Visited a restaurant-equipment dealer. They supply family restaurants that are short of waiting staff and want something guests come back for: a food-delivery robot in the shape of a waitress, 1.5 m tall, with a long pleated skirt and a space helmet, in white and peach. They will take 60 a year and sell it as a mid-priced machine, so cost counts, but it must look clean from close by.

It follows the strip their restaurants already have: magnetic, 30 mm wide, with 125 kHz tags in the floor at the tables. Staff send it off with their 2.4 GHz handset or with keys on the robot. It drives to the table, speaks a recorded phrase, waits while guests take their dishes, turns round on the spot and comes back.

What they ask for:
- It carries 10 kg of food on a flat surface of at least 380 by 270 mm, 800 to 1,000 mm above the floor. The tray comes off without tools for washing.
- It drives at 0.5 m/s with a full tray.
- It passes 600 mm gaps between chairs and turns within a 1.4 m circle.
- It runs eight hours on a charge at 50 W average, on 24 V to suit the chargers they stock.
- Floors are indoors, level and dry, with edges up to 2 mm and dips up to 3 mm.
- It must not tip when a guest leans on the front edge of a full tray with 100 N.
- It notices legs, chairs and people at tray height, and stops if it touches something ahead.
- It has an emergency stop to ISO 13850. From 0.5 m/s it halts within 0.2 m, also when the battery is flat.
- It weighs at most 65 kg, so that two people can lift it into a van.

The designer's answer:

## A tray held out beyond the wheels

Guests must reach the food, so the tray stands clear of the skirt. Its centre is 394 mm ahead of the drive axle and its front edge 560 mm. Its flat floor is about 433 by 309 mm, at a height of 893 mm.

The robot must turn on the spot, so two driven wheels share one axis under the figure and turn it by running in opposite directions. A steered wheel would need an arc between the tables. The tray's corner then sweeps √(560² + 228²) = 605 mm, a circle of 1.21 m.

I budget 50 kg for the robot, but the pieces add up nearer to 55 kg, so I check with 55. With 10 kg on the tray the weight is 638 N, and its centre lies an estimated 57 mm ahead of the axle. The front wheels touch the floor 145 mm ahead. The moment that holds the robot down is 638 × 0.088 = 56 N m, and a hand on the tray's edge has a lever of 415 mm, so it takes 135 N to tip.

Two choices earn that figure:
- **Front wheels.** Castors like the rear ones, as far out as those, would trail back to 124 mm ahead of the axle, and 98 N would tip the robot. Omni wheels need no room to swivel, so they can be 80 mm across and stand further out.
- **Ballast.** The batteries' centre lies 58 mm behind the axle, and a 35 mm steel plate of 6.6 kg hangs below them. Without the plate 16.8 N m is lost and about 95 N would tip the robot.

A skid 6 mm off the floor and 55 mm ahead of the front wheels' contact catches a forward pitch.

## Six wheels that all keep touching

On a rigid chassis a 3 mm dip could leave a drive wheel hanging. Sprung drive wheels would cure that, but the body would then sway under a changing load. I use three pivots without springs instead. Each side has a rocker with a drive wheel ahead of its pivot and a castor behind it, and the front wheels share an axle that rocks on a pin.

The rocker's pivot is 42 mm behind the drive axle, and the trailing castor touches 160 mm behind it. The drive wheel thus takes 118/160, or 74%, of the rocker's load. A 3 mm step between these wheels tilts the rocker by at most 1.4 degrees, and the body, sinking at the back, adds up to 0.6; the rocker has 2.5 each way between rubber pads. The front wheels stand 130 mm apart and need 1.3 of their 2 degrees.

## Enough push for a floor edge

Each 120 mm wheel has a 24 V, 25 W gear motor that gives 2.2 N m at 100 rpm, which is 0.63 m/s, and 4 N m at peak. Normal driving needs little: with 2% rolling resistance and 0.5 m/s² of acceleration the robot wants about 45 N, or 1.4 N m per wheel.

The hard case is starting against a 2 mm edge. The front wheels carry 638 × 99/187 = 338 N and need 338 × 12.5/38 = 111 N of push. The motors give 2 × 4/0.06 = 133 N at peak, and I estimate the grip at 120 N. That is a thin margin, and with all the food on the tray's front half it is gone: 378 N on the front wheels needs 124 N, and the drive wheels, with less load, grip less. Larger front wheels or more load on the drive wheels must be worked out. A sharp 3 mm edge would take 338 × 15.2/37 = 139 N, which neither motors nor grip can give. But the brief's edges end at 2 mm, so a 3 mm dip must slope for the rest; what that slope adds to the 111 N is to be tested.

The wheel runs on its own 12 mm axle in two 6201 bearings, and an Oldham coupling joins it to the motor. The gearhead therefore carries no weight. The outer bearing lies nearly in the wheel's plane because the hub is dished over its housing.

## Still arms on a steel frame

Powered arms would have to hold about 37 N m at the shoulder from the food alone, and they would add nothing, since guests take the dishes themselves. Shells that carry the load would have to be thick and stiff. So a 40 × 40 × 2 mm steel mast carries an aluminium shoulder bar, and one bent 25 × 2 mm steel tube runs down each arm.

Food, tray and leaning hand make about 96 N m at the shoulder. If one tube took all of it, the nominal stress would be 96,000/560 = 171 MPa, at the hole for the pin that sets it in the bar, against a yield of 235. Each delivery puts 42,000/(2 × 560) = 38 MPa there, and a drilled hole lasts at about 66. The mast sees about 96,000/3,400 = 28 MPa. The tubes end 30 mm inside the nylon hands. Even if one hand took it all, the 44 N m there would give a peak pressure of about 6 × 44,000/(25 × 30²) = 12 MPa, and 12 × 25/(2 × 6.3) = 24 MPa in the wall round the tube, against about 48 for sintered nylon.

The tray is 1.2 mm stainless sheet with its corners welded shut. Two studs under it pass through the hands, and knurled nuts free it by hand.

## Skins for sixty figures a year

Injection moulds for a skirt this size don't pay at 60 a year, and hand-laid glass fibre costs hours on every piece. Skirt, torso and helmet are rotomoulded in nylon and painted. That asks for even walls, round edges and pleats that leave the mould, so the pleats have flanks of 45 degrees, flatter beside the parting. The skirt grows and shrinks with moisture, so its hem keeps 4 mm of height over the base band.

The arms, chest, shoulder caps, hands and neck are sintered in nylon, which needs no tool. Band, door and visor are formed sheet. In the frame, plates are laser-cut, the thick ballast flame-cut, posts and axles turned, and the rockers milled to one shape that serves both sides.

## Seeing, touching, stopping

Three ultrasonic sensors in the skirt watch at 260 mm height. Three infrared area sensors behind the smoked visor watch the space the tray moves into. The base band floats on rubber mounts, and a push from the front moves it and opens one or both of two switches.

Stop button and bumper cut the drive relay and drop a second relay, which lays each motor across 8.2 ohms. This brakes without a battery. The logic stays alive, and only the go key starts the robot again. The button stands on a yellow plate between the shoulder blades, where staff walking behind can reach it.

## Power and wires

Two 12 V, 22 Ah lead-acid batteries hold 528 Wh, and eight hours at 50 W take 400 Wh. Drained in that time they yield about 475 Wh, so they must be changed when down to 84% of new. Lithium would be lighter, but the weight would have to come back as ballast.

Motor cables keep slack where the rockers move. One harness climbs inside the mast and parts at a plug in the neck. Supply, tag-reader and stop-loop plugs don't fit the other signal sockets.

Motors, castors, omni wheels, bearings, drivers, sensors and switches are bought.

## Building and servicing it

The base is built from the chassis plate up: drive units, middle deck with front axle and ballast, batteries, top deck, mast. With main switch and stop button joined on loose, it can run bare before band and skirt go on. Torso, shoulder bar, arms, head and tray follow.

A door in the skirt's back gives onto batteries, fuses, boards and the mast's four screws. Keys, main switch and charging socket sit on a hatch above it.

## Check against the brief

- **Height 1.5 m:** met, 1,500 mm.
- **10 kg load:** met by the sums above; the tray's own stiffness is to be tested.
- **Tray size, height and removal:** met, 433 × 309 mm at 893 mm, with two hand nuts.
- **600 mm gaps:** met, 505 mm over the thumbs.
- **1.4 m circle:** met, 1.21 m; the touch bar must keep inside 1.4 m.
- **0.5 m/s:** met, 0.63 m/s at rated speed.
- **Eight hours, 24 V:** met on capacity with new batteries; the 50 W average is to be tested. Whether the stocked chargers suit lead-acid and the XLR socket is to be asked of the buyer.
- **3 mm dips:** wheel contact met by the pivots' travel; starting out of one missed with the food in front, and otherwise to be tested, as a 2 mm edge in it takes 111 N, and its slope some more, against 120 N of grip.
- **2 mm edges:** starting against one missed with the food in front, 124 N against less than 120; otherwise to be tested; the margin is thin.
- **100 N on the tray's edge:** met by estimate without the touch bar that the tray still needs, 135 N with the food spread evenly and 117 N with all of it on the tray's front half; to be worked out again with the bar's weight and reach, and confirmed on the first robot. Under a hand at a corner the body first leans until the front axle meets its stop.
- **Strip, tags, handset, keys and speech:** provided; to be tested in a restaurant.
- **Noticing legs, chairs and people:** to be tested.
- **Stopping at a touch ahead:** to be tested at the base band; missed at the tray, which reaches 350 mm further forward and has no switch. There the robot relies on the infrared sensors. Nothing senses a touch from behind either. At the tray, a sprung bar round its front and along its sides up to the thumbs, held by the hands and with switches in the stop loop, must stop the robot, but a guest who brushes it while the robot waits must not make it need the go key to come back. How hard it presses on a child's face, and the band, which gives 4.5 mm, on a shin, before the robot halts is to be tested, and its weight takes from the tipping margin. The bar isn't in the model that follows, which can't be released without it.
- **Stop within 0.2 m:** to be tested; I estimate 0.15 m.
- **ISO 13850:** to be assessed; the stop circuit's performance level, at least c, must be worked out.
- **65 kg:** met by estimate, 50 to 55 kg; to be weighed.
- **Clean look from close by:** to be judged on the first painted figure.
- **Middle price:** not costed.

Three limits lie outside the brief's floors. There is no holding brake, so the robot must not park on a slope. A wet floor halves its grip. Higher thresholds need a ramp.

design.py (build123d, millimetres) builds the pieces and their assembly, and ends with product, the parts list, where each made piece names the folder of its shop programs. Its other words: bodies: what moves as one, the first standing still; joins: how the copies of a body hold; joints: a tree, each at 0 in the pose drawn; stops: copies that meet at the end of a range; rolls: how it runs on the floor; cables: drawn only; order: each copy with the way it comes from, and how far; show: about six seconds of the product at work; along: threaded on before the wire is fixed; carries: the load of its use; yearly: how many are made in a year; spec: the ratings, loads, sizes and flows of such a product; drives: what moves each axis; tools: tool points with their payload. Part 1 of 4:

FILE: design.py
"""Restaurant waitress robot: a track-guided differential base under a fixed figure that holds a tray. It faces -y; its left is +x."""
import functools
import math

from build123d import *


# ---- Figure. Rows are (z, half width, back y, front y, fullness; 2 is an ellipse).
HEIGHT, SPINE_Y = 1500, -20
BAND_Z, HEM_Z, WAIST_Z, COLLAR_Z, CHIN_Z = 10, 110, 850, 1186, 1234
BAND_R, BAND_TOP_R, BAND_WALL = 210, 203, 3
SPIGOT_R, SPIGOT_TOP_R, BAND_OPEN_R = 192, 186, 170  # the band's step inside the hem
MOUNT, MOUNT_R, MOUNT_ANGLES = (10, 10), 175, (45, 120)  # the band is the bumper: it floats on four rubber mounts, and gives 4.5 before the deck and the skid stop it
SKIRT = [(90, 202, 205, -202, 2), (400, 178, 160, -184, 2), (680, 156, 119, -166, 2), (735, 150, 110, -162, 2), (775, 142, 98, -157, 2), (815, 130, 81, -150, 2.1), (860, 112, 60, -141, 2.2)]
SKIRT_WALL, HEM_WASTE, SHELL_EDGE, PAINT_T = 4, 12, 6, 0.1
HEM_GAP = 4  # the nylon skirt grows and shrinks by 2 with the seasons
FLUTES, FLUTE_Z, FLUTE_W, FLUTE_DEEP = 13, (150, 735), (62, 26), (0, 5)  # at the foot, where they fade out, and at the head
FLUTE_SHORT = 565  # two pleats end over the door
DOOR_Z, DOOR, DOOR_T, DOOR_GAP, DOOR_HOLE, DOOR_SCREW_X, DOOR_SCREW_Z = 335, (208, 370, 14), 3, 2, 7, 93, (190, 365, 490)  # flush door to batteries, fuses and boards; its seam reaches a little round the flanks
DOORWAY_Z, DOORWAY, VENT, VENT_Z = 326, (166, 350, 12), (90, 6, 2.5), (460, 472, 484)
HATCH_Y, HATCH_Z, HATCH, HATCH_T, HATCH_OPENING, HATCH_SCREWS = 89, 640, (62, 170), 2, (40, 128, 12), (42, 148)  # sunk in the back, it carries the controls
SONAR_Z, SONAR_TURN, SONAR_HOLE = 260, 2 * 360 / FLUTES, 18  # three flush ultrasonic sensors between the pleats, painted with the skirt; their cones of 60 degrees cover 170
TORSO = [(840, 115, 58, -141, 2.2), (892, 109.5, 47, -139, 2.2), (950, 115, 53, -143, 2.25), (994, 128, 66, -149, 2.32), (1014, 134, 72, -160, 2.36), (1042, 140, 77, -164, 2.4), (1085, 135.5, 77, -149, 2.4),
         (1110, 131.5, 74, -133.5, 2.4), (1135, 126, 67, -115, 2.35), (1153, 116, 57, -99, 2.3), (1165, 96, 48, -88, 2.15), (1175, 71, 40, -80, 2), (1186, 54, 34, -74, 2), (1200, 42, 27, -67, 2)]
SHELL_WALL = 3
WAIST_OPENING, WAIST_SCREWS, WAIST_PIN_X, WAIST_PORT, COLLAR_HOLE = (90, 46, 6), (28, 68), 38, (-34, 14), 90
DISH_Y, DISH_Z, DISH_R, DISH_FLARE, DISH_OPENING, DISH_NOTCH_R = 50, 1060, 41, 25, 44, 57  # between the shoulder blades; the stop button stands 9 proud of it
STOP_PLATE_D, STOP_SCREW_R, STOP_HOLE = 72, 30, 22.3
CHEST_Z, CHEST_OUT, CHEST_WALL, CHEST_SEAM = 982, 5.5, 2.6, 0.6
BUST_X, BUST_Z, BUST_RISE, BUST_SPREAD = 58, 1032, 7, 42
ARCH = [(0, 1068), (25, 1062), (45, 1043), (59, 1015), (76, 995), (100, 984), (125, 978)]  # (x, z)
NECKLINE_W, NECKLINE_Y = 112, (-106, 38)
CAP = [(65, 0), (66, 28), (61, 62), (42, 91), (0, 106)]  # (radius, height over the rim)
CAP_AT, CAP_LEAN, CAP_SLIM, CAP_WALL = (186, -26, 1072), 36, 0.9, 2.5
CAP_HEM, CAP_HEM_SHIFT, CAP_EDGE = (6.5, 5), 3.5, 3  # the rim is rolled inward: its width and height, how much it narrows toward the chest, and its rounding
NECK_R, NECK_BULGE, NECK_GAP = 52, 56, 1.5
HELMET = [(106, CHIN_Z), (117, 1263), (125, 1289), (131, 1315), (135, 1362), (133, 1391), (127, 1416), (116, 1442), (101, 1463), (82, 1479), (50, 1494), (0, HEIGHT)]  # (half width, z)
HELMET_LONG = 1.11
CHIN_Y, CHIN_R, CHIN_FLARE, CHIN_BLEND = -39, 90, 20, 20  # the guard that juts under the visor: a cone about this y from the spine
VISOR_BACK, VISOR_TOP, VISOR_LOW, VISOR_RISE, VISOR_FALL = -62, 1349, 1267, 12, 9  # y from the spine, z of its back corners, slopes of its edges
VISOR_SCOOP_R = 170  # its back edges curve round the ears
VISOR_SUNK, VISOR_T, VISOR_GAP, GLUE_LINE = 2.5, 2, 1, 0.1
EYE_Z, EYE_TURN, EYE_HOLE = 1290, 48, 18  # three infrared area sensors look out through the smoked visor, over the tray and to both sides of it
HEAD_OPENING, HEAD_SCREWS = (80, 90), (128, 142)
EAR_X, EAR_Y, EAR_Z = 120, 10, 1338
EAR_R, EAR_RIM, EAR_STEP_R, EAR_STEP, EAR_DOME_R, EAR_H = 49, 13, 36, 24, 29, 44
SOUND_SLOTS, SOUND_ARC, SOUND_R, SOUND_W = 4, 70, 32.5, 5  # in the groove round each ear's boss
EAR_ROOM, EAR_PIN_R, EAR_PIN_SEAT, EAR_PIN_HOLE = (71, 19), 42, (4.1, 6), 4.2

# ---- Arms and tray
ELBOW_AT, ARM_SPLAY, UPPER_SWING, FORE_DROP = (199, -68, 888), 4, 11.5, 6
ELBOW_BEND = 90 - UPPER_SWING - FORE_DROP
ELBOW_PATH_R, ELBOW_R, ELBOW_SPIGOT, ARM_WALL = 33, 30.5, (27.6, 8), 2.5
ELBOW_REACH = ELBOW_PATH_R * math.tan(math.radians(ELBOW_BEND / 2))
UPPER_LONG, UPPER_R, FORE_LONG, FORE_R = 222, (32, 36), 183, (31, 19)
TUBE_D, TUBE_WALL, TUBE_BEND_R, TUBE_UP, TUBE_FORE = 25, 2, 50, 255, 213  # steel tube in each arm
UPPER_SCREW_AT, HAND_SCREW_AT, SHELL_SEAT_R, TUBE_PILOT = 213, 198, 16, 3  # tapping screws
HAND = [(25, 0, 28, 18.5), (55, 1, 35, 15), (100, 3.5, 37, 12.5), (145, 6.5, 33, 9), (172, 7.5, 25, 6), (184, 8, 13, 3)]  # from the wrist: (forward, up, half width, half height)
THUMB = [((15, -15, -4), 14), ((41, -44, 22), 11), ((39, -72, 51), 9)]  # (joint, radius)
TRAY, TRAY_Y, TRAY_Z, TRAY_RIM, TRAY_FLARE, TRAY_T, TRAY_BEND_R = (456, 332), -394, 892, 15, 55, 1.2, 1.2
BUFFER_X, BUFFER_Y, BUFFER = 195, (-295, -395), (18, 6)
STUD_LONG, STUD_HOLE, STUD_SEAT_Z = 40, 8, 858  # two studs under the tray, loose in the hands; knurled nuts free it for washing

# ---- Frame
CHASSIS_R, CHASSIS_Z, CHASSIS_FRONT, CHASSIS_BACK, PLATE_T = 198, 21, -125, 94, 6
REAR_CASTOR = (70, 142)  # as far out as it can swivel inside the band
CASTOR_H, CASTOR_WHEEL, CASTOR_TRAIL, CASTOR_HOLES, CASTOR_SEAT = 70, 50, 18, 48, 64
FRONT_POST, REAR_POST, POST_D, POST_STUD = (100, -110), (89, 84), 16, 18
DECK_Z, DECK_T, DECK_R = 125, 6, 180  # steel: it takes its threads, and carries the front axle and the counterweight
WEIGHT_T, WEIGHT_R, WEIGHT_Y, WEIGHT_TONGUE, WEIGHT_THREAD = 35, 178, 96, (76, 50), 18  # the tongue reaches forward between the rear posts
WEIGHT_SCREWS = [(95, 115), (-95, 115), (0, 163)]
TOP_Z, TOP_T, TOP_R, TOP_Y, TOP_BACK = 335, 5, 158, -6, 124  # it ends ahead of the batteries' terminals
LOWER_POST, UPPER_POST = DECK_Z - CHASSIS_Z, TOP_Z - DECK_Z - DECK_T
MAST, MAST_WALL, MAST_FOOT, MAST_BOLTS, MAST_PLATE_T, MAST_CAP, MAST_PORT_Z = 40, 2, 100, 80, 8, 84, 430
BAR_Z, BAR_H, BAR_W, BAR_END, BAR_BOLT_X, BAR_BORE, SLIT = 1112, 25, 40, 208, 30, 25.1, 2
CHEST_SCREW_X, CAP_SCREW_X, CLAMP_X, BAR_WINDOW = 146, 162, 200.5, (BAR_W + 6, BAR_H + 6, 5)
MAST_Z, MAST_LONG = TOP_Z + TOP_T + MAST_PLATE_T, BAR_Z - TOP_Z - TOP_T - 2 * MAST_PLATE_T
NECK_FOOT, NECK_TUBE_TOP, NECK_SCREW_Z, NECK_INSERTS, WIRE_WAY = (80, 36, 4), 1224, 1207, 54, 18
HEAD_PLATE, HEAD_PLATE_T, RIVET_HEAD = (100, 111), 2, 1
HEAD_PLATE_Z = CHIN_Z - RIVET_HEAD - HEAD_PLATE_T

# ---- Drive units. The x sizes run outward from the robot's middle.
# Each rocker is a bogie, with a drive wheel ahead of its pivot and a rear castor behind. The body stands on three pivots, theirs and the front axle's, so all six wheels keep their load on an uneven floor.
# With 10 kg on the tray it tips forward at 56 N m or 12 degrees, and on no side under 10 degrees. The drive wheels then carry 230 N, and 330 N without a load.
WHEEL_D, WHEEL_W, TRACK, RIM_D = 120, 32, 330, 100
AXLE_Z, WHEEL_X = WHEEL_D / 2, TRACK / 2 - WHEEL_W / 2
MOTOR_X, GEARHEAD, GEARHEAD_LONG, MOTOR_OFFSET, MOTOR_BOLTS, MOTOR_PILOT, MOTOR_SHAFT = 103, 60, 38, -10, 49.5, 24, 8
ROCKER_W, ROCKER_HALF, ROCKER_BODY, GUIDE_Y, NOSE_END, TAIL_ROOT, TAIL_END, TAIL_HALF = 34, 31, (-44, 48), -62, -76, 70, 110, 10
PIVOT_Y, PIVOT_Z = 42, 42  # near the axle and under it: the drive wheel takes three quarters of the bogie's load, and keeps most of it when it pulls
CASTOR_ARM_T, CASTOR_ARM_BOLTS = 8, (83, 101)
ROCKER_X = MOTOR_X + ROCKER_W / 2
CHAMBER_D, GUIDE_HOLE, MOTOR_GRIP = 38, 13.5, 10
SWING = 2.5  # degrees of the rocker each way: a bump or dip of 4 under the drive wheel
BEARING = (12, 32, 10)  # 6201
HOUSING_X, HOUSING_LONG, HOUSING_D, HOUSING_FLANGE, HOUSING_BOLTS, HOUSING_SPIGOT = 133, 38, 42, (62, 6), 52, 4
BEARING_X = (HOUSING_X + HOUSING_SPIGOT, HOUSING_X + HOUSING_SPIGOT + 2 * BEARING[2])
COUPLING_X, COUPLING, SET_SCREW_X = 108, (25, 25.5), (112.5, 129)
AXLE_X, AXLE_END, KEY_X, KEY = 123.5, 193.5, 185, (4, 10)
HUB_CUP, HUB_WEB, HUB_LONG, HUB_WINDOWS = 28, 35, 45, (17, 29)
SUPPORT_GAP, SUPPORT_T, SUPPORT_LONG, SUPPORT_BOLTS, PIN_D = ROCKER_W + 2.6, 3, 34, 18, 10
GUIDE_D, STOP_D, PAD_T, STOP_WASHER_T = 10, 18, 3, 1.6
STOP_REACH = round(TAIL_HALF + (PIVOT_Y - GUIDE_Y + STOP_D / 2) * math.tan(math.radians(SWING)), 1)  # from the axle's height to each pad

# ---- Front axle. Omni wheels need no room to swivel, so they are larger than castors could be and stand further forward.
OMNI_D, OMNI_W, OMNI_AT, OMNI_BORE = 80, 36, (65, -145), 12
BEAM_D, BEAM_FLATS, BEAM_ROCK = 28, 21, 2  # degrees each way: one wheel 4.5 higher than the other
BEAM_Z, BEAM_SHOULDER = OMNI_D / 2, OMNI_AT[0] - OMNI_W / 2
FORK_W, FORK_LONG, FORK_GAP, FORK_BOLTS, FORK_THREAD = 50, SUPPORT_GAP + 2 * SUPPORT_T, BEAM_FLATS + 2.6, (32, 24), 16
SKID_Y, SKID_Z = -200, 6  # tipped forward, the robot lands on the skid before the band meets the floor

# ---- Electrics
BATTERY, BATTERY_Y, TIE_X, TIE_ROD, SHEET_T = (77, 181, 167), 58, 90, 205, 2  # behind the axle, against the tray's load
BATTERY_Z = DECK_Z + DECK_T + SHEET_T
TERMINAL, TERMINAL_SUNK = (24, 78), 12
GUIDE_SENSOR_Y, TAG_READER_Y, SENSOR_Z, SENSOR_SCREWS, SENSOR_FOOT = -76, 64, 38, 60, 15  # the guide sensor keeps ahead of the motors
BUMP_TURN, BUMP_SKEW, BUMP_TIP_R = 40, 8, 186.2  # two switches under the deck, whose levers lie on the band to each side of the front
BUMP_BODY, BUMP_HOLES, BUMP_HINGE, BUMP_LEVER = (27.8, 15.9, 10.3), [(-11.1, 5.15), (11.1, -5.15)], (-11.5, 8.2), 50  # V3 microswitch
BUMP_FREE, BUMP_SLOPE = 6.89, 5.7  # the lever's slope when free and as fitted: the band holds it in by 1, and opens the contact 2 further on
DRIVER_AT, DRIVER, DRIVER_HOLES, PILLAR, STANDOFF = (43, -90), (56, 70), (48, 62), (8, 6), 12
MAIN_AT, MAIN_BOARD, CONVERTER_AT, CONVERTER_BOARD, SOUND_Y, SOUND_BOARD, BOARD_T, BOARD_INSET = (98, -12), (80, 120), (-96, -14), (70, 100), 46, (76, 50), 1.6, 4.5
BRAKE_AT, BRAKE_BOARD = (120, -18), (60, 80)
RAIL_Y, RAIL_X, RAIL_SCREWS, RAIL_H = 80, (-72, 72), (-65, 65), 7.5
MODULE, (CHARGE_X, FUSE_X, BREAKER_X, RELAY_X, PLUS_X, MINUS_X) = (17.5, 80, 62), range(-48, 48, 19)
DECK_PORTS, TOP_PORTS, PORT_D = [(0, -64), (0, -100)], [(36, -112), (-36, -112)], 20
KEYPAD_AT, SWITCH_AT, SOCKET_AT = (0, 35), (0, -12), (0, -44)  # on the hatch
KEYPAD, KEY_PITCH, KEYPAD_TAIL_Y, KEYPAD_SLOT = (46, 60, 1), (14, 12.5), -18, (28, 8)
SOCKET_HOLE, SOCKET_SCREWS = 24, [(-9.5, 12), (9.5, -12)]  # XLR socket, D size
SPEAKER_HOLE, SPEAKER_SCREWS, SPEAKER_INSERT = 48, 42, (4, 3)
NECK_PLUG_Z, NECK_PLUG, NECK_SLEEVE = 1183, (10, 35), (15, 11)  # the harness parts inside the neck tube; the sleeve's length, and its distance from the socket's mouth

SIDES = (1, -1)
UP, DOWN, FRONT, BACK = (0, 0, 1), (0, 0, -1), (0, -1, 0), (0, 1, 0)
BASE, HANG = (Align.CENTER, Align.CENTER, Align.MIN), (Align.CENTER, Align.CENTER, Align.MAX)
PITCH = {3: 0.5, 4: 0.7, 5: 0.8, 6: 1, 8: 1.25}
TAP_DRILL = {3: 2.5, 4: 3.3, 5: 4.2, 6: 5, 8: 6.8}
CLEAR = {3: 3.4, 4: 4.5, 5: 5.5, 6: 6.6, 8: 9}
RIVET_HOLE = {4: 6, 5: 7}
CLINCH = {3: (4.2, 4.2, 0), 5: (6.4, 8.7, 2), 8: (10.5, 12.7, 5.5)}  # shank, body, height


def grid(wide, long, at=(0, 0)):
    return [(at[0] + a * wide / 2, at[1] + b * long / 2) for a in SIDES for b in SIDES]


def ring(radius, count, start=0):
    return [(radius * math.cos(math.radians(start + 360 * k / count)), radius * math.sin(math.radians(start + 360 * k / count))) for k in range(count)]


def pairs(*points):
    return [(s * x, y) for x, y in points for s in SIDES]


def board_holes(size, at=(0, 0)):
    return grid(size[0] - 2 * BOARD_INSET, size[1] - 2 * BOARD_INSET, at)


POSTS, CASTORS, FORK_SCREWS = pairs(FRONT_POST, REAR_POST), pairs(REAR_CASTOR), grid(*FORK_BOLTS, (0, OMNI_AT[1]))
GUIDES = [(s * ROCKER_X, GUIDE_Y) for s in SIDES]
TIES = [(s * TIE_X, BATTERY_Y) for s in SIDES]
MOUNTS = pairs(*[ring(MOUNT_R, 1, angle - 90)[0] for angle in MOUNT_ANGLES])
SUPPORT_SCREWS = [(s * ROCKER_X, PIVOT_Y + b * SUPPORT_BOLTS / 2) for s in SIDES for b in SIDES]
SENSOR_FEET = pairs((SENSOR_SCREWS / 2, GUIDE_SENSOR_Y + SENSOR_FOOT), (SENSOR_SCREWS / 2, TAG_READER_Y - SENSOR_FOOT))
DRIVER_FEET = [p for s in SIDES for p in grid(*DRIVER_HOLES, (s * DRIVER_AT[0], DRIVER_AT[1]))]
BOARD_FEET = board_holes(MAIN_BOARD, MAIN_AT) + board_holes(CONVERTER_BOARD, CONVERTER_AT)
SOUND_FEET, PILLAR_FEET = board_holes(SOUND_BOARD, (0, SOUND_Y)), DRIVER_FEET + board_holes(BRAKE_BOARD, BRAKE_AT)
ARM_CASTOR_HOLES, ARM_BOLT_HOLES = grid(CASTOR_HOLES, CASTOR_HOLES, REAR_CASTOR), [(ROCKER_X, y) for y in CASTOR_ARM_BOLTS]
WAIST_HOLES, WAIST_PINS = grid(*WAIST_SCREWS, (0, SPINE_Y)), [(s * WAIST_PIN_X, SPINE_Y + s * WAIST_SCREWS[1] / 2) for s in SIDES]
MOTOR_HOLES, HOUSING_HOLES = grid(MOTOR_BOLTS, MOTOR_BOLTS, (MOTOR_OFFSET, 0)), ring(HOUSING_BOLTS / 2, 4)
EAR_PINS, SPEAKER_HOLES, STOP_SCREWS = ring(EAR_PIN_R, 2), grid(SPEAKER_SCREWS, SPEAKER_SCREWS), ring(STOP_SCREW_R, 3, 90)


# ---- Places
def at(point, way=UP, x=None):
    """A place whose z axis points the given way."""
    return Plane(point, x_dir=x or ((0, 1, 0) if abs(way[0]) > 0.9 else (1, 0, 0)), z_dir=way).location


def drive(side, x):
    """On a wheel's axis, z outward, x to the rear."""
    return at((side * x, 0, AXLE_Z), (side, 0, 0))


def spindle(side, x):
    """On a wheel's axis, z outward, x up: flats and keys face up."""
    return at((side * x, 0, AXLE_Z), (side, 0, 0), UP)


def beam(side, x):
    """On the front axle, z outward, x down."""
    return at((side * x, OMNI_AT[1], BEAM_Z), (side, 0, 0), DOWN)


def bump_switch(side):
    """Flat under the deck, x along its lever and y outward; the left one is turned over."""
    tip = Pos(BUMP_HINGE) * Rot(0, 0, BUMP_SLOPE) * Pos(BUMP_LEVER, 0.9)
    ray = Rot(0, 0, side * BUMP_TURN) * at((0, -BUMP_TIP_R, DECK_Z - BUMP_BODY[2] / 2), (0, 0, -side), (side, 0, 0))
    return ray * Rot(0, 0, BUMP_SKEW) * Pos(-tip.position)


def arm(side):
    return Pos(side * ELBOW_AT[0], *ELBOW_AT[1:]) * Rot(0, -side * ARM_SPLAY, 0)


UPPER, FORE = Rot(-UPPER_SWING, 0, 0), Rot(90 + FORE_DROP, 0, 0)  # in an arm's frame; z runs away from the elbow
WRIST = (arm(1) * FORE * Pos(0, 0, FORE_LONG)).position
BAR = Pos(0, SPINE_Y, BAR_Z)
HEAD = Pos(0, SPINE_Y, 0)
PANEL = at((0, HATCH_Y + RIVET_HEAD + HATCH_T, HATCH_Z), BACK, (-1, 0, 0))
DISH = at((0, DISH_Y, DISH_Z), BACK, (-1, 0, 0))


def ear(side):
    return at((side * EAR_X, EAR_Y, EAR_Z), (side, 0, 0), (0, side, 0))


# ---- Sketches and tools that several pieces use
def steps(first, last, count):
    return [first + (last - first) * k / (count - 1) for k in range(count)]


def outline(points):
    """A face through corners (x, y) or (x, y, radius)."""
    face = Face(Wire.make_polygon([p[:2] for p in points]))
    for x, y, *radius in points:
        if radius:
            face = face.fillet_2d(radius[0], [face.vertices().sort_by_distance((x, y, 0))[0]])
    return face if face.normal_at().Z > 0 else -face


def half_section(points):
    """The section of a turned piece, through (radius, z)."""
    return outline(points).moved(Plane.XZ.location)


def folded(line, thickness, radius):
    """The section of a bent sheet whose middle runs through these corners."""
    line = [Vector(*p) for p in line]
    ways = [(b - a).normalized() for a, b in zip(line, line[1:])]
    edges = {1: [], -1: []}
    for k, p in enumerate(line):
        a, b = ways[max(k - 1, 0)], ways[min(k, len(ways) - 1)]
        across, turn = Vector(-a.Y - b.Y, a.X + b.X) / (1 + a.dot(b)), a.cross(b).Z
        for side, corners in edges.items():
            q = p + across * (side * thickness / 2)
            corners.append((q.X, q.Y, radius + thickness * (side * turn < 0)) if abs(turn) > 1e-6 else (q.X, q.Y))
    return outline(edges[1] + edges[-1][::-1])


def drill_depth(d, depth):
    return depth + 3 * PITCH[d]


def blind(d, depth, thread=None):
    """What a drill, and a tap after it, take out below z = 0."""
    top = [(thread[0] / 2, 0), (thread[0] / 2, -thread[1]), (d / 2, -thread[1])] if thread else [(d / 2, 0)]
    return Solid.revolve(half_section([(0, 0), *top, (d / 2, -depth), (0, -depth - 0.3 * d)]), 360, Axis.Z)


def tapped(d, depth):
    return blind(TAP_DRILL[d], drill_depth(d, depth), (d, depth))


def row_at(rows, z):
    """The row at z, on a curve through the given rows that never overshoots them."""
    k = min(max(sum(r[0] <= z for r in rows) - 1, 0), len(rows) - 2)
    step = rows[k + 1][0] - rows[k][0]
    t = (z - rows[k][0]) / step
    rate = lambda i, c: (rows[i + 1][c] - rows[i][c]) / (rows[i + 1][0] - rows[i][0])

    def slope(i, c):
        p, q = rate(max(i - 1, 0), c), rate(min(i, len(rows) - 2), c)
        return 2 * p * q / (p + q) if p * q > 0 else 0

    return [(1 + 2 * t) * (1 - t) ** 2 * rows[k][c] + t * (1 - t) ** 2 * step * slope(k, c) + t * t * (3 - 2 * t) * rows[k + 1][c] + t * t * (t - 1) * step * slope(k + 1, c)
            for c in range(1, len(rows[0]))]


def on_skin(rows, z, angle, bust=0):
    """A point of the skin at a height and at an angle from the front."""
    half, back, front, n = row_at(rows, z)
    s, c = math.sin(math.radians(angle)), math.cos(math.radians(angle))
    r = (abs(s) ** n + abs(c) ** n) ** (-1 / n)
    x, y = half * r * s, (back + front - (back - front) * r * c) / 2
    swell = sum(math.exp(-((x - side * BUST_X) ** 2 + (z - BUST_Z) ** 2) / BUST_SPREAD ** 2) for side in SIDES)
    return Vector(x, y - bust * swell * max(c, 0), z)


def skin_normal(rows, z, angle):
    return (on_skin(rows, z, angle + 1) - on_skin(rows, z, angle - 1)).cross(on_skin(rows, z + 1, angle) - on_skin(rows, z - 1, angle)).normalized()


def on_back(x, z, out=0):
    """A place on the skirt's back, its z axis outward."""
    angle = 180 - math.degrees(math.asin(x / row_at(SKIRT, z)[0]))
    normal = skin_normal(SKIRT, z, angle)
    return at(on_skin(SKIRT, z, angle) + normal * out, tuple(normal), normal.cross(Vector(UP)))


def facing(z, angle):
    """A place on the skirt's skin, its z axis outward and its y axis up the skirt."""
    normal = skin_normal(SKIRT, z, angle)
    return at(on_skin(SKIRT, z, angle), tuple(normal), Vector(UP).cross(normal))


def hull(rows, heights, out=0, bust=0, points=32):
    """A smooth solid lofted through the rows at these heights, grown or shrunk by out."""
    def level(z, angle):
        start = z
        for _ in range(4):
            start = z - out * skin_normal(rows, start, angle).Z
        p = on_skin(rows, start, angle, bust) + skin_normal(rows, start, angle) * out
        return Vector(p.X, p.Y, z)

    section = lambda z: Edge.make_spline([level(z, 180 + 360 * k / points) for k in range(points)], periodic=True, parameters=list(range(points + 1)))
    return Solid.make_loft([Wire([section(z)]) for z in heights])


def dome(profile, wall, stretch, foot=-1, edge=0):
    """A profile of (radius, z) turned about z and stretched along y. wall shrinks it, and foot lifts its base."""
    curve = Edge.make_spline([Vector(*p) for p in profile], tangents=[Vector(*profile[1]) - Vector(*profile[0]), Vector(-1, 0)])
    inward = lambda t: curve.position_at(t) - curve.tangent_at(t).cross(Vector(UP)) * wall
    first = inward(0) + curve.tangent_at(0) * ((profile[0][1] + foot - inward(0).Y) / curve.tangent_at(0).Y)
    side = Edge.make_spline([first] + [inward(t) for t in steps(0, 1, 11)[1:]], tangents=[curve.tangent_at(0), Vector(-1, 0)])
    face = Face(Wire([side, Edge.make_line(inward(1), (0, first.Y)), Edge.make_line((0, first.Y), first)]))
    if edge:
        face = face.fillet_2d(edge, [face.vertices().sort_by_distance(first)[0]])
    solid = Solid.revolve(face.moved(Plane.YZ.location), 360, Axis.Z)
    widest = max(r for r, _ in profile)
    return solid.transform_geometry(Matrix([[1, 0, 0, 0], [0, (widest * stretch - wall) / (widest - wall), 0, 0], [0, 0, 1, 0], [0, 0, 0, 1]]))


def sunk(body, tool, radius):
    """The body with a well in it whose rim is rounded."""
    cut = body.cut(tool).solid()
    return cut.fillet(radius, new_edges(body, tool, combined=cut))


def rounded(width, height, radius):
    return outline([(a * width / 2, b * height / 2, radius) for a, b in ((1, 1), (-1, 1), (-1, -1), (1, -1))])


# ---- Band and skirt
BAND_SEAT = DECK_Z + DECK_T + MOUNT[1]


def band_section(wall=0, foot=BAND_Z):
    """The band's outside, or with wall its inside, from the axis out."""
    top, edge = BAND_SEAT + BAND_WALL - wall, 1.5 if wall else 3.5
    foot_r = BAND_R + (BAND_Z - foot) * (BAND_R - BAND_TOP_R) / (HEM_Z - BAND_Z)
    return half_section([(0, foot), (foot_r - wall, foot), (BAND_TOP_R - wall * 0.93, HEM_Z - wall, edge), (SPIGOT_R - wall * 0.95, HEM_Z - wall, 1.8 + wall),
                         (SPIGOT_TOP_R - wall * 0.95, top, 1.5 + BAND_WALL - wall), (0, top)])


def make_base_band():
    with BuildPart() as band:
        revolve(band_section(), Axis.Z)
        revolve(band_section(BAND_WALL, BAND_Z - 1), Axis.Z, mode=Mode.SUBTRACT)
        with Locations((0, 0, BAND_SEAT)):
            Hole(BAND_OPEN_R, 20)
        with Locations([(*p, BAND_SEAT) for p in MOUNTS]):
            Hole(CLEAR[4] / 2, 15)
    return band.part


def flute(angle, wall=0):
    """The tool for one pleat: a tapered, round-headed slot with flanks of 45 degrees. Beside the mould's parting one flank runs out along the pull"""
    span = (FLUTE_SHORT, FLUTE_Z[1]) if math.cos(math.radians(angle)) < -0.8 else FLUTE_Z
    tapered = lambda sizes: [sizes[0] + (sizes[1] - sizes[0]) * (z - FLUTE_Z[0]) / (FLUTE_Z[1] - FLUTE_Z[0]) for z in span]
    ends = [on_skin(SKIRT, z, angle) - skin_normal(SKIRT, z, angle) * deep for z, deep in zip(span, tapered(FLUTE_DEEP))]
    along, normal = (ends[1] - ends[0]).normalized(), skin_normal(SKIRT, sum(span) / 2, angle)
    floor = Plane(ends[0], x_dir=along, z_dir=normal - along * normal.dot(along))
    pull = floor.to_local_coords(floor.origin + Vector(0, math.copysign(1, normal.Y), 0))
    flat, long = max(1.15 * abs(pull.Y) / pull.Z, 1), (ends[1] - ends[0]).length

    def slot(height):
        near, far = (height * run + wall * math.hypot(1, run) for run in (1, flat))
        (a, b), c = [(w + near + far) / 2 for w in tapered(FLUTE_W)], Vector(0, math.copysign(1, pull.Y) * (far - near) / 2, height)
        s = (a - b) / long
        p = lambda x, r, side: c + Vector(x + r * s, side * r * math.sqrt(1 - s * s))
        return Wire([Edge.make_line(p(0, a, -1), p(long, b, -1)), Edge.make_three_point_arc(p(long, b, -1), c + Vector(long + b, 0), p(long, b, 1)),
                     Edge.make_line(p(long, b, 1), p(0, a, 1)), Edge.make_three_point_arc(p(0, a, 1), c + Vector(-a, 0), p(0, a, -1))])

    tool = Solid.make_loft([slot(-wall), slot(7)], ruled=True)
    return tool.fillet(1 + wall, tool.faces().sort_by(Axis.Z)[0].edges()).moved(floor.location)


def hatch_well(wall=0):
    """The tool for the well in the back that the hatch lies in."""
    rim = lambda y, grow: rounded(HATCH[0] + 10 + 2 * grow, HATCH[1] + 10 + 2 * grow, 15 + grow).outer_wire().moved(at((0, y, HATCH_Z), BACK))
    well = Solid.make_loft([rim(HATCH_Y - wall, wall * 0.9), rim(HATCH_Y - wall + 80, wall * 0.9 + 8)], ruled=True)
    return well.fillet(3 + wall, well.faces().sort_by(Axis.Y)[0].edges())


def skirt_hull(wall=0, foot=HEM_Z):
    return hull(SKIRT, [foot] + steps(HEM_Z, 670, 12)[1:] + steps(700, WAIST_Z - wall, 7), -wall)


def from_behind(size, z, grow=0):
    """A bar of this rounded section, out through the skirt's back."""
    return Solid.extrude(rounded(size[0] + 2 * grow, size[1] + 2 * grow, size[2] + grow).moved(at((0, 60, z), BACK)), (0, 170, 0))


DOOR_SUNK = DOOR_T + RIVET_HEAD + PAINT_T
DOOR_SCREWS = [on_back(s * DOOR_SCREW_X, z) for s in SIDES for z in DOOR_SCREW_Z]
SONAR_ANGLES = {"left": SONAR_TURN, "middle": 0, "right": -SONAR_TURN}
SONARS = [facing(SONAR_Z, angle) for angle in SONAR_ANGLES.values()]


def door_well(wall=0):
    """The tool for the ledge that the door lies on."""
    well = from_behind(DOOR, DOOR_Z, wall).cut(skirt_hull(DOOR_SUNK + wall)).solid()
    rim = well.faces().filter_by(GeomType.BSPLINE).edges().filter_by(lambda e: abs(e.center().X) > 1 or abs(e.center().Z - DOOR_Z) > DOOR[1] / 4)
    return well.fillet(1 + wall, rim)


@functools.cache
def skirt_body(wall=0, foot=HEM_Z + HEM_GAP):
    """The skirt as one solid, or with wall the room in it."""
    body = skirt_hull(wall, foot)
    body = body.fillet(SHELL_EDGE - wall, body.faces().sort_by(Axis.Z)[-1].edges())
    body = sunk(sunk(body, hatch_well(wall), SHELL_EDGE - wall), door_well(wall), 1 + wall / 2)
    return body.cut(*[flute(180 + 360 * k / FLUTES, wall) for k in range(1, FLUTES)])


def waist_cuts():
    """The opening for the mast, four screw holes, and two holes for the pins that locate both shells."""
    with BuildSketch(mode=Mode.PRIVATE) as cuts:
        with Locations((0, SPINE_Y)):
            RectangleRounded(*WAIST_OPENING)
        with Locations(WAIST_HOLES):
            Circle(CLEAR[6] / 2)
        with Locations(WAIST_PINS):
            Circle(CLEAR[5] / 2)
    return cuts.sketch.moved(Pos(0, 0, WAIST_Z))


def make_skirt():
    outside, room, waist = skirt_body(), skirt_body(SKIRT_WALL, HEM_Z - 2), waist_cuts()
    with BuildPart() as skirt:
        add(outside)
        add(room, mode=Mode.SUBTRACT)
        extrude(waist, 10, both=True, mode=Mode.SUBTRACT)
        with BuildSketch(Plane(at((0, HATCH_Y, HATCH_Z), BACK))):
            RectangleRounded(*HATCH_OPENING)
            with Locations(grid(*HATCH_SCREWS)):
                Circle(RIVET_HOLE[5] / 2)
        extrude(amount=10, both=True, mode=Mode.SUBTRACT)
        add(from_behind(DOORWAY, DOORWAY_Z), mode=Mode.SUBTRACT)
        with Locations(DOOR_SCREWS):
            Hole(RIVET_HOLE[5] / 2, 12)
        with Locations(SONARS):
            Hole(SONAR_HOLE / 2, 8)
    return skirt.part


def make_door():
    outside, room, edge = skirt_hull(), skirt_hull(DOOR_T), from_behind(DOOR, DOOR_Z, -DOOR_GAP)
    with BuildPart() as door:
        add(edge)
        add(outside, mode=Mode.INTERSECT)
        add(room, mode=Mode.SUBTRACT)
        with Locations(DOOR_SCREWS):
            Hole(DOOR_HOLE / 2, 6)
        with BuildSketch(Plane.XZ), Locations([(0, z) for z in VENT_Z]):
            RectangleRounded(*VENT)  # for the boards' heat and the batteries' gas
        extrude(amount=-BAND_R, mode=Mode.SUBTRACT)
    return door.part


def make_hatch():
    with BuildPart() as hatch:
        with BuildSketch():
            RectangleRounded(*HATCH, 10)
            with Locations(grid(*HATCH_SCREWS)):
                Circle(CLEAR[5] / 2, mode=Mode.SUBTRACT)
            for place, hole in ((SWITCH_AT, 23), (SOCKET_AT, SOCKET_HOLE)):  # main switch, charge socket
                with Locations(place):
                    Circle(hole / 2, mode=Mode.SUBTRACT)
            with Locations(SOCKET_AT), Locations(SOCKET_SCREWS):
                Circle(3.2 / 2, mode=Mode.SUBTRACT)
            with Locations(KEYPAD_AT), Locations((0, KEYPAD_TAIL_Y)):
                RectangleRounded(*KEYPAD_SLOT, 2, mode=Mode.SUBTRACT)  # the keypad's plug passes here
        extrude(amount=-HATCH_T)
    return hatch.part


# ---- Torso, chest and shoulders
def torso_heights(first, last, over_shoulders):
    return steps(first, 1140, round((1140 - first) / 18) + 1) + steps(1140, last, over_shoulders)[1:]


def dish(wall=0):
    """The tool for the dish that the stop button stands in."""
    r, flare = DISH_R + wall * math.tan(math.radians(45 - DISH_FLARE / 2)), math.tan(math.radians(DISH_FLARE))
    return Solid.revolve(half_section([(0, -wall), (r, -wall, 3 + wall), (r + 50 * flare, 50 - wall), (0, 50 - wall)]), 360, Axis.Z).moved(DISH)


@functools.cache
def torso_body(wall=0):
    body = hull(TORSO, torso_heights(WAIST_Z + wall, COLLAR_Z - wall, 10), -wall)
    return sunk(body.fillet(SHELL_WALL + 1 - wall, body.faces().sort_by(Axis.Z)[0].edges()), dish(wall), SHELL_EDGE - wall)


def make_torso():
    outside, room, waist = torso_body(), torso_body(SHELL_WALL), waist_cuts()
    with BuildPart() as torso:
        add(outside)
        add(room, mode=Mode.SUBTRACT)
        extrude(waist, 10, both=True, mode=Mode.SUBTRACT)
        with Locations((0, SPINE_Y, COLLAR_Z)):
            Cylinder(COLLAR_HOLE / 2, 20, mode=Mode.SUBTRACT)
        with BuildSketch(Plane.YZ), Locations((SPINE_Y, BAR_Z + BAR_H / 2)):
            RectangleRounded(*BAR_WINDOW)
        extrude(amount=BAR_END, both=True, mode=Mode.SUBTRACT)
        with BuildSketch(Plane(DISH)):
            Circle(DISH_OPENING / 2)
            with Locations(STOP_SCREWS):
                Circle(RIVET_HOLE[4] / 2)
        extrude(amount=5, both=True, mode=Mode.SUBTRACT)
    return torso.part


def make_stop_plate():
    """The yellow ground of the stop button, which is fitted to it on the bench."""
    return plate(disc(STOP_PLATE_D / 2), HATCH_T, [([(0, 0)], STOP_HOLE), (STOP_SCREWS, CLEAR[4])])


@functools.cache
def chest_body(out):
    """It runs on below the hem."""
    return hull(TORSO, torso_heights(CHEST_Z - 60, COLLAR_Z + 9, 7), out, BUST_RISE)


@functools.cache
def make_left_chest_shell():
    outside, room = chest_body(CHEST_OUT), chest_body(CHEST_OUT - CHEST_WALL)
    with BuildPart() as collar:  # sits on the shoulder bar
        with Locations((CHEST_SCREW_X + 7, SPINE_Y, BAR_Z + BAR_H / 2)):
            Box(45, BAR_W + 7, BAR_H + 7, align=(Align.MAX, Align.CENTER, Align.CENTER))
        add(chest_body(CHEST_OUT - 1.2), mode=Mode.SUBTRACT)
    with BuildPart() as chest:
        add(outside)
        add(room, mode=Mode.SUBTRACT)
        with Locations((CHEST_SEAM / 2, 0, CHEST_Z)):
            Box(400, 600, 600, align=(Align.MIN, Align.CENTER, Align.MIN), mode=Mode.INTERSECT)
        with BuildSketch(Plane.XZ.offset(50)):
            with BuildLine():
                arch = Spline([(-x, z) for x, z in ARCH[:0:-1]] + ARCH)
                Line(arch @ 1, arch @ 0)
            make_face()
        extrude(amount=200, mode=Mode.SUBTRACT)
        with BuildSketch(Plane.XY.offset(BAR_Z)), Locations((0, sum(NECKLINE_Y) / 2)):
            SlotOverall(NECKLINE_Y[1] - NECKLINE_Y[0], NECKLINE_W, rotation=90)
        extrude(amount=150, mode=Mode.SUBTRACT)
        with Locations(DISH):
            Cylinder(DISH_NOTCH_R, 50, align=BASE, mode=Mode.SUBTRACT)
        add(collar.part)
        with Locations((BAR_END, SPINE_Y, BAR_Z + BAR_H - (BAR_H + 0.3) / 2)):
            Box(BAR_END, BAR_W + 0.5, BAR_H + 0.3, mode=Mode.SUBTRACT)
        with Locations((CHEST_SCREW_X, SPINE_Y, BAR_Z + BAR_H)):
            Cylinder(CLEAR[4] / 2, 12, mode=Mode.SUBTRACT)
    return chest.part


def other_side(left):
    with BuildPart() as right:
        add(left.mirror(Plane.YZ))
    return right.part


def make_right_chest_shell():
    return other_side(make_left_chest_shell())


@functools.cache
def make_left_shoulder_cap():
    place = Pos(CAP_AT) * Rot(0, -CAP_LEAN, 0)
    shell = lambda wall, foot, edge=0: dome(CAP, wall, CAP_SLIM, foot, edge).moved(place)
    with BuildPart() as saddle:  # hooks over the shoulder bar
        with Locations((CAP_SCREW_X, SPINE_Y - 5, BAR_Z + 5)):
            Box(13, 70, 60, align=(Align.CENTER, Align.MIN, Align.MIN))
        with Locations((CAP_SCREW_X, SPINE_Y - 10 + 0.1, BAR_Z + BAR_H)):
            Box(20, BAR_W + 20, 60, align=HANG, mode=Mode.SUBTRACT)
        add(shell(CAP_WALL / 2, 0), mode=Mode.INTERSECT)
    with BuildPart() as cap:
        add(shell(0, 0, CAP_EDGE))
        add(shell(CAP_WALL, CAP_HEM[1], CAP_EDGE / 2), mode=Mode.SUBTRACT)
        with BuildSketch(Plane(place)), Locations((-CAP_HEM_SHIFT, 0)):
            Ellipse(CAP[0][0] - CAP_HEM[0], CAP[0][0] * CAP_SLIM - CAP_HEM[0])
        extrude(amount=2 * CAP_HEM[1], both=True, mode=Mode.SUBTRACT)
        add(chest_body(CHEST_OUT + 0.6), mode=Mode.SUBTRACT)
        add(saddle.part)
        with Locations(at((CAP_SCREW_X, SPINE_Y + BAR_W / 2 + 40, BAR_Z + BAR_H / 2), BACK)):
            CounterBoreHole(CLEAR[4] / 2, 4, 32, 42)
    return cap.part


def make_right_shoulder_cap():
    return other_side(make_left_shoulder_cap())


# ---- Arms; z runs from the elbow's centre along each limb
SLEEVE_R, SOCKET_R, SOCKET_END = TUBE_D / 2 + 0.2, ELBOW_SPIGOT[0] + 0.2, ELBOW_REACH + ELBOW_SPIGOT[1] + 0.5


def make_upper_arm():
    (low, high), top = UPPER_R, UPPER_LONG
    with BuildPart() as upper:
        revolve(half_section([(SOCKET_R + 0.6, ELBOW_REACH), (low, ELBOW_REACH, 1), (high, top, 4), (SLEEVE_R, top), (SLEEVE_R, top - 17), (SLEEVE_R + 1, top - 18), (SHELL_SEAT_R, top - 18),
                              (SHELL_SEAT_R, top - 3), (high - ARM_WALL, top - 3, 1.5), (low - ARM_WALL + 0.2, SOCKET_END + 2), (SOCKET_R, SOCKET_END), (SOCKET_R, ELBOW_REACH + 0.6)]), Axis.Z)
        with Locations((0, SLEEVE_R + 1, top - 2)):
            Box(12, high - SLEEVE_R - 3, 13, align=(Align.CENTER, Align.MIN, Align.MAX))
        with Locations(at((0, high, UPPER_SCREW_AT), BACK)):
            CounterBoreHole(CLEAR[4] / 2, 4, high - SHELL_SEAT_R, high)
    return upper.part


def make_elbow():
    bore, (spigot_r, spigot) = ELBOW_SPIGOT[0] - ARM_WALL, ELBOW_SPIGOT
    mouth = FORE * Pos(0, 0, ELBOW_REACH)
    with BuildPart() as elbow:
        with BuildSketch(Plane(mouth)):
            Circle(ELBOW_R)
            Circle(bore, mode=Mode.SUBTRACT)
        revolve(axis=Axis((mouth * Pos(0, ELBOW_PATH_R, 0)).position, (1, 0, 0)), revolution_arc=ELBOW_BEND)
        for limb in (FORE, UPPER):
            with BuildSketch(Plane(limb * Pos(0, 0, ELBOW_REACH))):
                Circle(spigot_r)
                Circle(bore, mode=Mode.SUBTRACT)
            extrude(amount=spigot)
    return elbow.part


def make_forearm():
    (root, wrist), end = FORE_R, FORE_LONG
    with BuildPart() as forearm:
        revolve(half_section([(SOCKET_R + 0.6, ELBOW_REACH), (root, ELBOW_REACH, 0.8), (root - 0.2, SOCKET_END), (wrist, end, 0.6), (SLEEVE_R, end), (SLEEVE_R, end - 12), (SLEEVE_R + 1, end - 13),
                              (wrist + 1 - ARM_WALL, end - 13), (root - 0.6 - ARM_WALL, SOCKET_END + 5), (SOCKET_R, SOCKET_END), (SOCKET_R, ELBOW_REACH + 0.6)]), Axis.Z)
    return forearm.part


def finger(a, b):
    """A tapered rod between two (point, radius), with round ends."""
    (a, r), (b, r_end) = (Vector(a[0]), a[1]), (Vector(b[0]), b[1])
    long = (b - a).length
    s = (r - r_end) / long
    p, q = Vector(r * math.sqrt(1 - s * s), 0, r * s), Vector(r_end * math.sqrt(1 - s * s), 0, long + r_end * s)
    foot, tip = Vector(0, 0, -r), Vector(0, 0, long + r_end)
    section = Wire([Edge.make_tangent_arc(foot, (1, 0, 0), p), Edge.make_line(p, q), Edge.make_tangent_arc(tip, (1, 0, 0), q), Edge.make_line(tip, foot)])
    return Solid.revolve(Face(section), 360, Axis.Z).moved(Plane(a, z_dir=b - a).location)


@functools.cache
def make_left_hand():
    """Palm up, about the wrist's centre."""
    wrist = Pos(-WRIST) * arm(1) * FORE * Pos(0, 0, FORE_LONG)
    seats = [(BUFFER_X - WRIST.X, y - WRIST.Y) for y in BUFFER_Y]
    with BuildPart() as hand:
        with BuildSketch(Plane(wrist)):
            Ellipse(FORE_R[1] + 0.2, FORE_R[1])
        for forward, up, wide, high in HAND:
            with BuildSketch(Plane.XZ.offset(forward)), Locations((0, up)):
                Ellipse(wide, high)
        loft()
        add(finger(THUMB[0], THUMB[1]))
        add(finger((THUMB[1][0], THUMB[1][1] - 0.5), THUMB[2]))
        with Locations([(*p, TRAY_Z - BUFFER[1] - WRIST.Z) for p in seats]):
            Cylinder(BUFFER[0] / 2 + 1, 7, align=HANG)
            Cylinder(BUFFER[0] / 2 + 1, BUFFER[1], align=BASE, mode=Mode.SUBTRACT)
        with Locations(at((*seats[0], -30), DOWN)):
            CounterBoreHole(STUD_HOLE / 2, 7, 30 + STUD_SEAT_Z - WRIST.Z, 60)
        with Locations(wrist):
            Cylinder(SLEEVE_R, 2 * (TUBE_FORE - FORE_LONG + 0.5), mode=Mode.SUBTRACT)
            Cone(SLEEVE_R + 0.8, SLEEVE_R, 0.8, align=BASE, mode=Mode.SUBTRACT)
        with Locations(wrist * at((0, -25, HAND_SCREW_AT - FORE_LONG), FRONT)):
            CounterBoreHole(CLEAR[4] / 2, 4.2, 25 - SHELL_SEAT_R, 25)
    return hand.part


def make_right_hand():
    return other_side(make_left_hand())


def make_tray():
    """Its floor has no hole, and its corners are TIG-welded shut and polished; they are drawn without the bead"""
    flare, r, t = math.radians(TRAY_FLARE), TRAY_BEND_R, TRAY_T
    slope = (TRAY_RIM - t * math.cos(flare) - (r + t) * (1 - math.cos(flare))) / math.sin(flare)  # the straight part of a rim
    floor = [size / 2 - (r + t) * math.sin(flare) - slope * math.cos(flare) for size in TRAY]
    with BuildPart() as tray:
        Box(2 * floor[0], 2 * floor[1], t, align=BASE)
        for k in range(4):
            out, half = floor[k % 2], floor[1 - k % 2] - 0.2
            axis = Rot(0, 0, 90 * k) * Pos(out, 0, r + t)
            with BuildSketch(Plane(axis * at((0, 0, -r - t / 2), (1, 0, 0)))):
                Rectangle(2 * half, t)
            revolve(axis=Axis(axis.position, Plane(axis).y_dir * -1), revolution_arc=TRAY_FLARE)
            mitre = lambda s: half + r * math.sin(flare) + s * math.cos(flare)  # the rims meet at the corners
            rim = outline([(0, -half), (0.5, -mitre(0.5)), (slope, -mitre(slope)), (slope, mitre(slope)), (0.5, mitre(0.5)), (0, half)])
            extrude(rim.moved(axis * Rot(0, -TRAY_FLARE, 0) * Pos(0, 0, -r - t)), t)
    return tray.part


def make_tray_buffer():
    with BuildPart() as buffer:
        Cylinder(BUFFER[0] / 2, BUFFER[1], align=BASE)
        Hole(STUD_HOLE / 2)
    return buffer.part


# ---- Neck and head, about the spine
def make_neck():
    top, spigot = HEAD_PLATE_Z, COLLAR_HOLE / 2 - 0.5
    with BuildPart() as neck:
        with BuildSketch(Plane.XZ):
            with BuildLine():
                ThreePointArc((NECK_R, COLLAR_Z + NECK_GAP), (NECK_BULGE, (COLLAR_Z + top) / 2), (NECK_R, top))
                Polyline((NECK_R, top), (13.5, top), (13.5, top - 3), (9, top - 3), (9, NECK_TUBE_TOP), (SLEEVE_R, NECK_TUBE_TOP), (SLEEVE_R, COLLAR_Z + 1), (SLEEVE_R + 1, COLLAR_Z),
                         (SHELL_SEAT_R + 1, COLLAR_Z), (SHELL_SEAT_R + 1, top - 7), (SHELL_SEAT_R + 4, top - 4), (NECK_R - 2, top - 4), (NECK_BULGE - 3.5, top - 16), (NECK_BULGE - 3.5, COLLAR_Z + 15),
                         (NECK_R - 2, COLLAR_Z + 4.5), (spigot - 2.5, COLLAR_Z + 4.5), (spigot - 2.5, COLLAR_Z - 6), (spigot - 1, COLLAR_Z - 6), (spigot, COLLAR_Z - 4), (spigot, COLLAR_Z + NECK_GAP), (NECK_R, COLLAR_Z + NECK_GAP))
            make_face()
        revolve(axis=Axis.Z)
        with Locations((0, SHELL_SEAT_R - 1, NECK_SCREW_Z - 6)):
            Box(12, NECK_BULGE - SHELL_SEAT_R - 1.5, 14, align=(Align.CENTER, Align.MIN, Align.MIN))
        with Locations(at((0, NECK_BULGE + 1, NECK_SCREW_Z), BACK)):
            CounterBoreHole(CLEAR[4] / 2, 4, NECK_BULGE + 1 - SHELL_SEAT_R, NECK_BULGE)
        with Locations([(*p, top) for p in grid(NECK_INSERTS, NECK_INSERTS)]):
            Cylinder(5.5, 13, align=HANG)
            Hole(2.5, 10)  # M4 heat-set inserts
    return neck.part


VISOR_SCOOP = Vector(VISOR_BACK + math.sqrt(VISOR_SCOOP_R ** 2 - (VISOR_TOP - VISOR_LOW) ** 2 / 4), (VISOR_TOP + VISOR_LOW) / 2)  # the centre, as (y, z)


def visor_wedge(grow=0):
    """All that lies between the visor's edges, across the head."""
    back, rise, fall = VISOR_BACK + 20, math.radians(VISOR_RISE), math.radians(VISOR_FALL)
    top = lambda y: (y, VISOR_TOP + (VISOR_BACK - y) * math.tan(rise) + grow / math.cos(rise))
    low = lambda y: (y, VISOR_LOW - (VISOR_BACK - y) * math.tan(fall) - grow / math.cos(fall))
    side = outline([top(back), top(-170), low(-170), low(back)]).cut(Face(Wire.make_circle(VISOR_SCOOP_R - grow)).moved(Pos(VISOR_SCOOP))).face()
    if grow > 0:
        side = side.fillet_2d(grow, side.vertices().sort_by(Axis.X)[-2:])
    return Solid.extrude(side.moved(Plane.YZ.offset(-170).location), (340, 0, 0))


def chin_guard(wall=0):
    """The visor's well cuts its top to shape."""
    flare, top = math.radians(CHIN_FLARE), VISOR_LOW + 10
    radius = lambda z: CHIN_R + (z - CHIN_Z) * math.tan(flare) - wall / math.cos(flare)
    return Solid.make_cone(radius(CHIN_Z + wall), radius(top), top - CHIN_Z - wall, Plane((0, CHIN_Y, CHIN_Z + wall), x_dir=BACK))


VISOR_WELL = VISOR_SUNK + VISOR_T + GLUE_LINE


def behind_visor(angle):
    """A place on the floor of the visor's well, its z axis outward."""
    way = Vector(FRONT).rotate(Axis.Z, angle)
    point, normal = max(dome(HELMET, VISOR_WELL, HELMET_LONG).find_intersection_points(Axis((0, 0, EYE_Z), way)), key=lambda hit: hit[0].dot(way))
    return at(point, tuple(normal), Vector(UP).cross(normal))

EYE_ANGLES = {"left": EYE_TURN, "middle": 0, "right": -EYE_TURN}
EYES = [behind_visor(angle) for angle in EYE_ANGLES.values()]


@functools.cache
def helmet_body(wall=0):
    """The helmet as one solid, with the wells for visor and ears; with wall, the room in it."""
    skull, chin = dome(HELMET, wall, HELMET_LONG, wall), chin_guard(wall)
    body = skull.fuse(chin).clean().solid()
    body = body.fillet(CHIN_BLEND + wall, [e for e in new_edges(skull, chin, combined=body) if e.bounding_box().size.Z > CHIN_BLEND])
    body = body.fillet(5 - wall, body.faces().sort_by(Axis.Z)[0].edges())
    well = visor_wedge(wall).cut(dome(HELMET, VISOR_WELL + wall, HELMET_LONG)).solid()
    if wall:
        well = well.fillet(wall - 0.1, well.faces().filter_by(GeomType.BSPLINE).edges())
    seat = Solid.revolve(half_section([(0, -wall), (EAR_R + 1 + wall, -wall, 0.8 + wall), (EAR_R + 3 + wall, 30), (0, 30)]), 360, Axis.Z)
    for tool in (well, *[seat.moved(ear(s)) for s in SIDES]):
        body = sunk(body, tool, 1 if wall else 2)
    return body


def make_helmet():
    outside, room = helmet_body(), helmet_body(SHELL_WALL)
    with BuildPart() as helmet:
        add(outside)
        add(room, mode=Mode.SUBTRACT)
        with BuildSketch(Plane.XY.offset(CHIN_Z)):
            SlotOverall(2 * HEAD_OPENING[1], 2 * HEAD_OPENING[0], rotation=90)
            with Locations(grid(*HEAD_SCREWS)):
                Circle(RIVET_HOLE[4] / 2)
        extrude(amount=5, both=True, mode=Mode.SUBTRACT)
        with BuildSketch(*[Plane(ear(s)) for s in SIDES]):
            Circle(SPEAKER_HOLE / 2)
            with Locations(SPEAKER_HOLES):
                Circle(SPEAKER_INSERT[0] / 2)  # M3 heat-set inserts
            with Locations(EAR_PINS):
                Circle(EAR_PIN_HOLE / 2)
        extrude(amount=5, both=True, mode=Mode.SUBTRACT)
        with Locations(EYES):
            Hole(EYE_HOLE / 2, 7)
    return helmet.part


def make_visor():
    """Its smoked acrylic is a grade that passes infrared."""
    outside, room, wedge = dome(HELMET, VISOR_SUNK, HELMET_LONG), dome(HELMET, VISOR_SUNK + VISOR_T, HELMET_LONG, -2), visor_wedge(-VISOR_GAP)
    with BuildPart() as visor:
        add(outside)
        add(wedge, mode=Mode.INTERSECT)
        add(room, mode=Mode.SUBTRACT)
    return visor.part


EAR_CONE_R, EAR_DOME_BALL = 40, (EAR_DOME_R ** 2 + (EAR_H - EAR_STEP) ** 2) / (2 * (EAR_H - EAR_STEP))


def sound_slots():
    with BuildSketch(mode=Mode.PRIVATE) as slots, PolarLocations(0, SOUND_SLOTS):
        SlotArc(Edge.make_circle(SOUND_R, start_angle=45 - SOUND_ARC / 2, end_angle=45 + SOUND_ARC / 2), SOUND_W)
    return slots.sketch


def make_ear():
    with BuildPart() as shell:
        with BuildSketch(Plane.XZ):
            with BuildLine():
                Polyline((0, EAR_H), (0, EAR_ROOM[1]), (EAR_ROOM[0] / 2, EAR_ROOM[1]), (EAR_ROOM[0] / 2, 0), (EAR_R - 0.5, 0), (EAR_R, 0.5), (EAR_R, EAR_RIM))
                RadiusArc((EAR_R, EAR_RIM), (EAR_STEP_R, EAR_STEP), -EAR_CONE_R)
                Line((EAR_STEP_R, EAR_STEP), (EAR_DOME_R, EAR_STEP))
                RadiusArc((EAR_DOME_R, EAR_STEP), (0, EAR_H), -EAR_DOME_BALL)
            make_face()
        revolve(axis=Axis.Z)
        extrude(sound_slots(), EAR_H, mode=Mode.SUBTRACT)
        with Locations([at((*p, 0), DOWN) for p in EAR_PINS]):
            add(blind(*EAR_PIN_SEAT), mode=Mode.SUBTRACT)
    return shell.part


# ---- Chassis and decks
def both_halves(points):
    """A face through these corners and their mirror images in x."""
    return outline(points + [(-x, *rest) for x, *rest in points[::-1]])


def make_chassis_plate():
    sensor, omni, wheel, beyond = SENSOR_SCREWS + 8, FRONT_POST[0] - 12, WHEEL_D / 2 + 3, CHASSIS_R + 9
    step = OMNI_AT[1] + OMNI_D / 2 + 5
    front = both_halves([(sensor, GUIDE_SENSOR_Y + 1, 6), (sensor, step, 4), (omni, step, 4), (omni, CHASSIS_FRONT, 4), (beyond, CHASSIS_FRONT), (beyond, -beyond)])
    rear = both_halves([(sensor, TAG_READER_Y - 1, 6), (sensor, CHASSIS_BACK, 4), (beyond, CHASSIS_BACK), (beyond, beyond)])
    side = outline([(WHEEL_X - 3, wheel, 6), (beyond, wheel), (beyond, -wheel), (WHEEL_X - 3, -wheel, 6)])
    with BuildPart() as plate:
        with BuildSketch():
            Circle(CHASSIS_R)
            add([front, rear], mode=Mode.SUBTRACT)
            with PolarLocations(0, 2):
                add(side, mode=Mode.SUBTRACT)
            for places, hole in ((POSTS, CLEAR[8]), (GUIDES, CLEAR[6]), (SUPPORT_SCREWS, 6), (SENSOR_FEET, 5)):  # M6 and M5 are tapped
                with Locations(places):
                    Circle(hole / 2, mode=Mode.SUBTRACT)
        extrude(amount=-PLATE_T)
    return plate.part


def make_castor_arm():
    """It lies on the left rocker's tail and carries a rear castor; turned over, it serves on the right."""
    (x, y), seat, root, (inner, outer) = REAR_CASTOR, CASTOR_SEAT / 2, CASTOR_ARM_BOLTS[0] - 10, (MOTOR_X, MOTOR_X + ROCKER_W)
    shape = outline([(inner, root, 3), (outer, root, 3), (outer, TAIL_END, 20), (x + seat - 2, y + seat, 12), (x - seat, y + seat, 6), (x - seat, y - seat, 6), (inner, y - seat, 12)])
    return plate(shape, CASTOR_ARM_T, [(ARM_BOLT_HOLES, CLEAR[8]), (ARM_CASTOR_HOLES, 6)])  # M6 is tapped


def post_outline(long):
    r = POST_D / 2
    return [(3, long + POST_STUD), (4, long + POST_STUD - 1), (4, long + 3), (3.2, long + 3), (3.2, long), (r - 0.5, long), (r, long - 0.5), (r, 0.5), (r - 0.5, 0)]


TOMMY_D, TOMMY_Z, POST_THREAD = 5, 40, 18


def post(long):
    """M8 outside at the top and inside at the foot; a tommy bar tightens it."""
    with BuildPart() as pillar:
        revolve(half_section([(0, 0), (0, long + POST_STUD)] + post_outline(long)), Axis.Z)
        with Locations(at((0, 0, 0), DOWN)):
            add(tapped(8, POST_THREAD), mode=Mode.SUBTRACT)
        with Locations(at((0, 0, TOMMY_Z), (1, 0, 0))):
            Hole(TOMMY_D / 2)
    return pillar.part


def make_lower_post():
    return post(LOWER_POST)


def make_upper_post():
    return post(UPPER_POST)


def plate(shape, thickness, holes):
    """A flat sheet with (places, diameter) of its holes."""
    with BuildPart() as sheet:
        with BuildSketch():
            add(shape)
            for places, hole in holes:
                with Locations(places):
                    Circle(hole / 2, mode=Mode.SUBTRACT)
        extrude(amount=thickness)
    return sheet.part


def disc(radius, y=0):
    return Face(Wire.make_circle(radius)).moved(Pos(0, y))


BUMP_SCREWS = [tuple((bump_switch(s) * Pos(p)).position)[:2] for s in SIDES for p in BUMP_HOLES]
DECK_THREADS = {3: PILLAR_FEET + BUMP_SCREWS, 4: MOUNTS, 6: TIES}


def make_middle_deck():
    return plate(disc(DECK_R), DECK_T, [(POSTS + WEIGHT_SCREWS, CLEAR[8]), (FORK_SCREWS, CLEAR[6]), (DECK_PORTS, PORT_D)] + [(places, d) for d, places in DECK_THREADS.items()])


def make_counterweight():
    """It hangs under the deck's rear, against the load on the tray, and puts its own weight on the drive wheels."""
    (tongue, front), beyond = WEIGHT_TONGUE, WEIGHT_R + 9
    with BuildPart() as weight:
        with BuildSketch():
            Circle(WEIGHT_R)
            add(both_halves([(tongue, front, 10), (tongue, WEIGHT_Y, 10), (beyond, WEIGHT_Y), (beyond, beyond)]), mode=Mode.INTERSECT)
            fillet(vertices().sort_by(Axis.X)[::len(vertices()) - 1], 6)
        extrude(amount=-WEIGHT_T)
        with Locations(WEIGHT_SCREWS):
            add(tapped(8, WEIGHT_THREAD), mode=Mode.SUBTRACT)
    return weight.part


MAST_HOLES, RAIL_HOLES = grid(MAST_BOLTS, MAST_BOLTS, (0, SPINE_Y)), [(x, RAIL_Y) for x in RAIL_SCREWS]
TOP_SEATS = {CLINCH[3][0]: BOARD_FEET, CLINCH[5][0]: RAIL_HOLES, CLINCH[8][0]: MAST_HOLES}
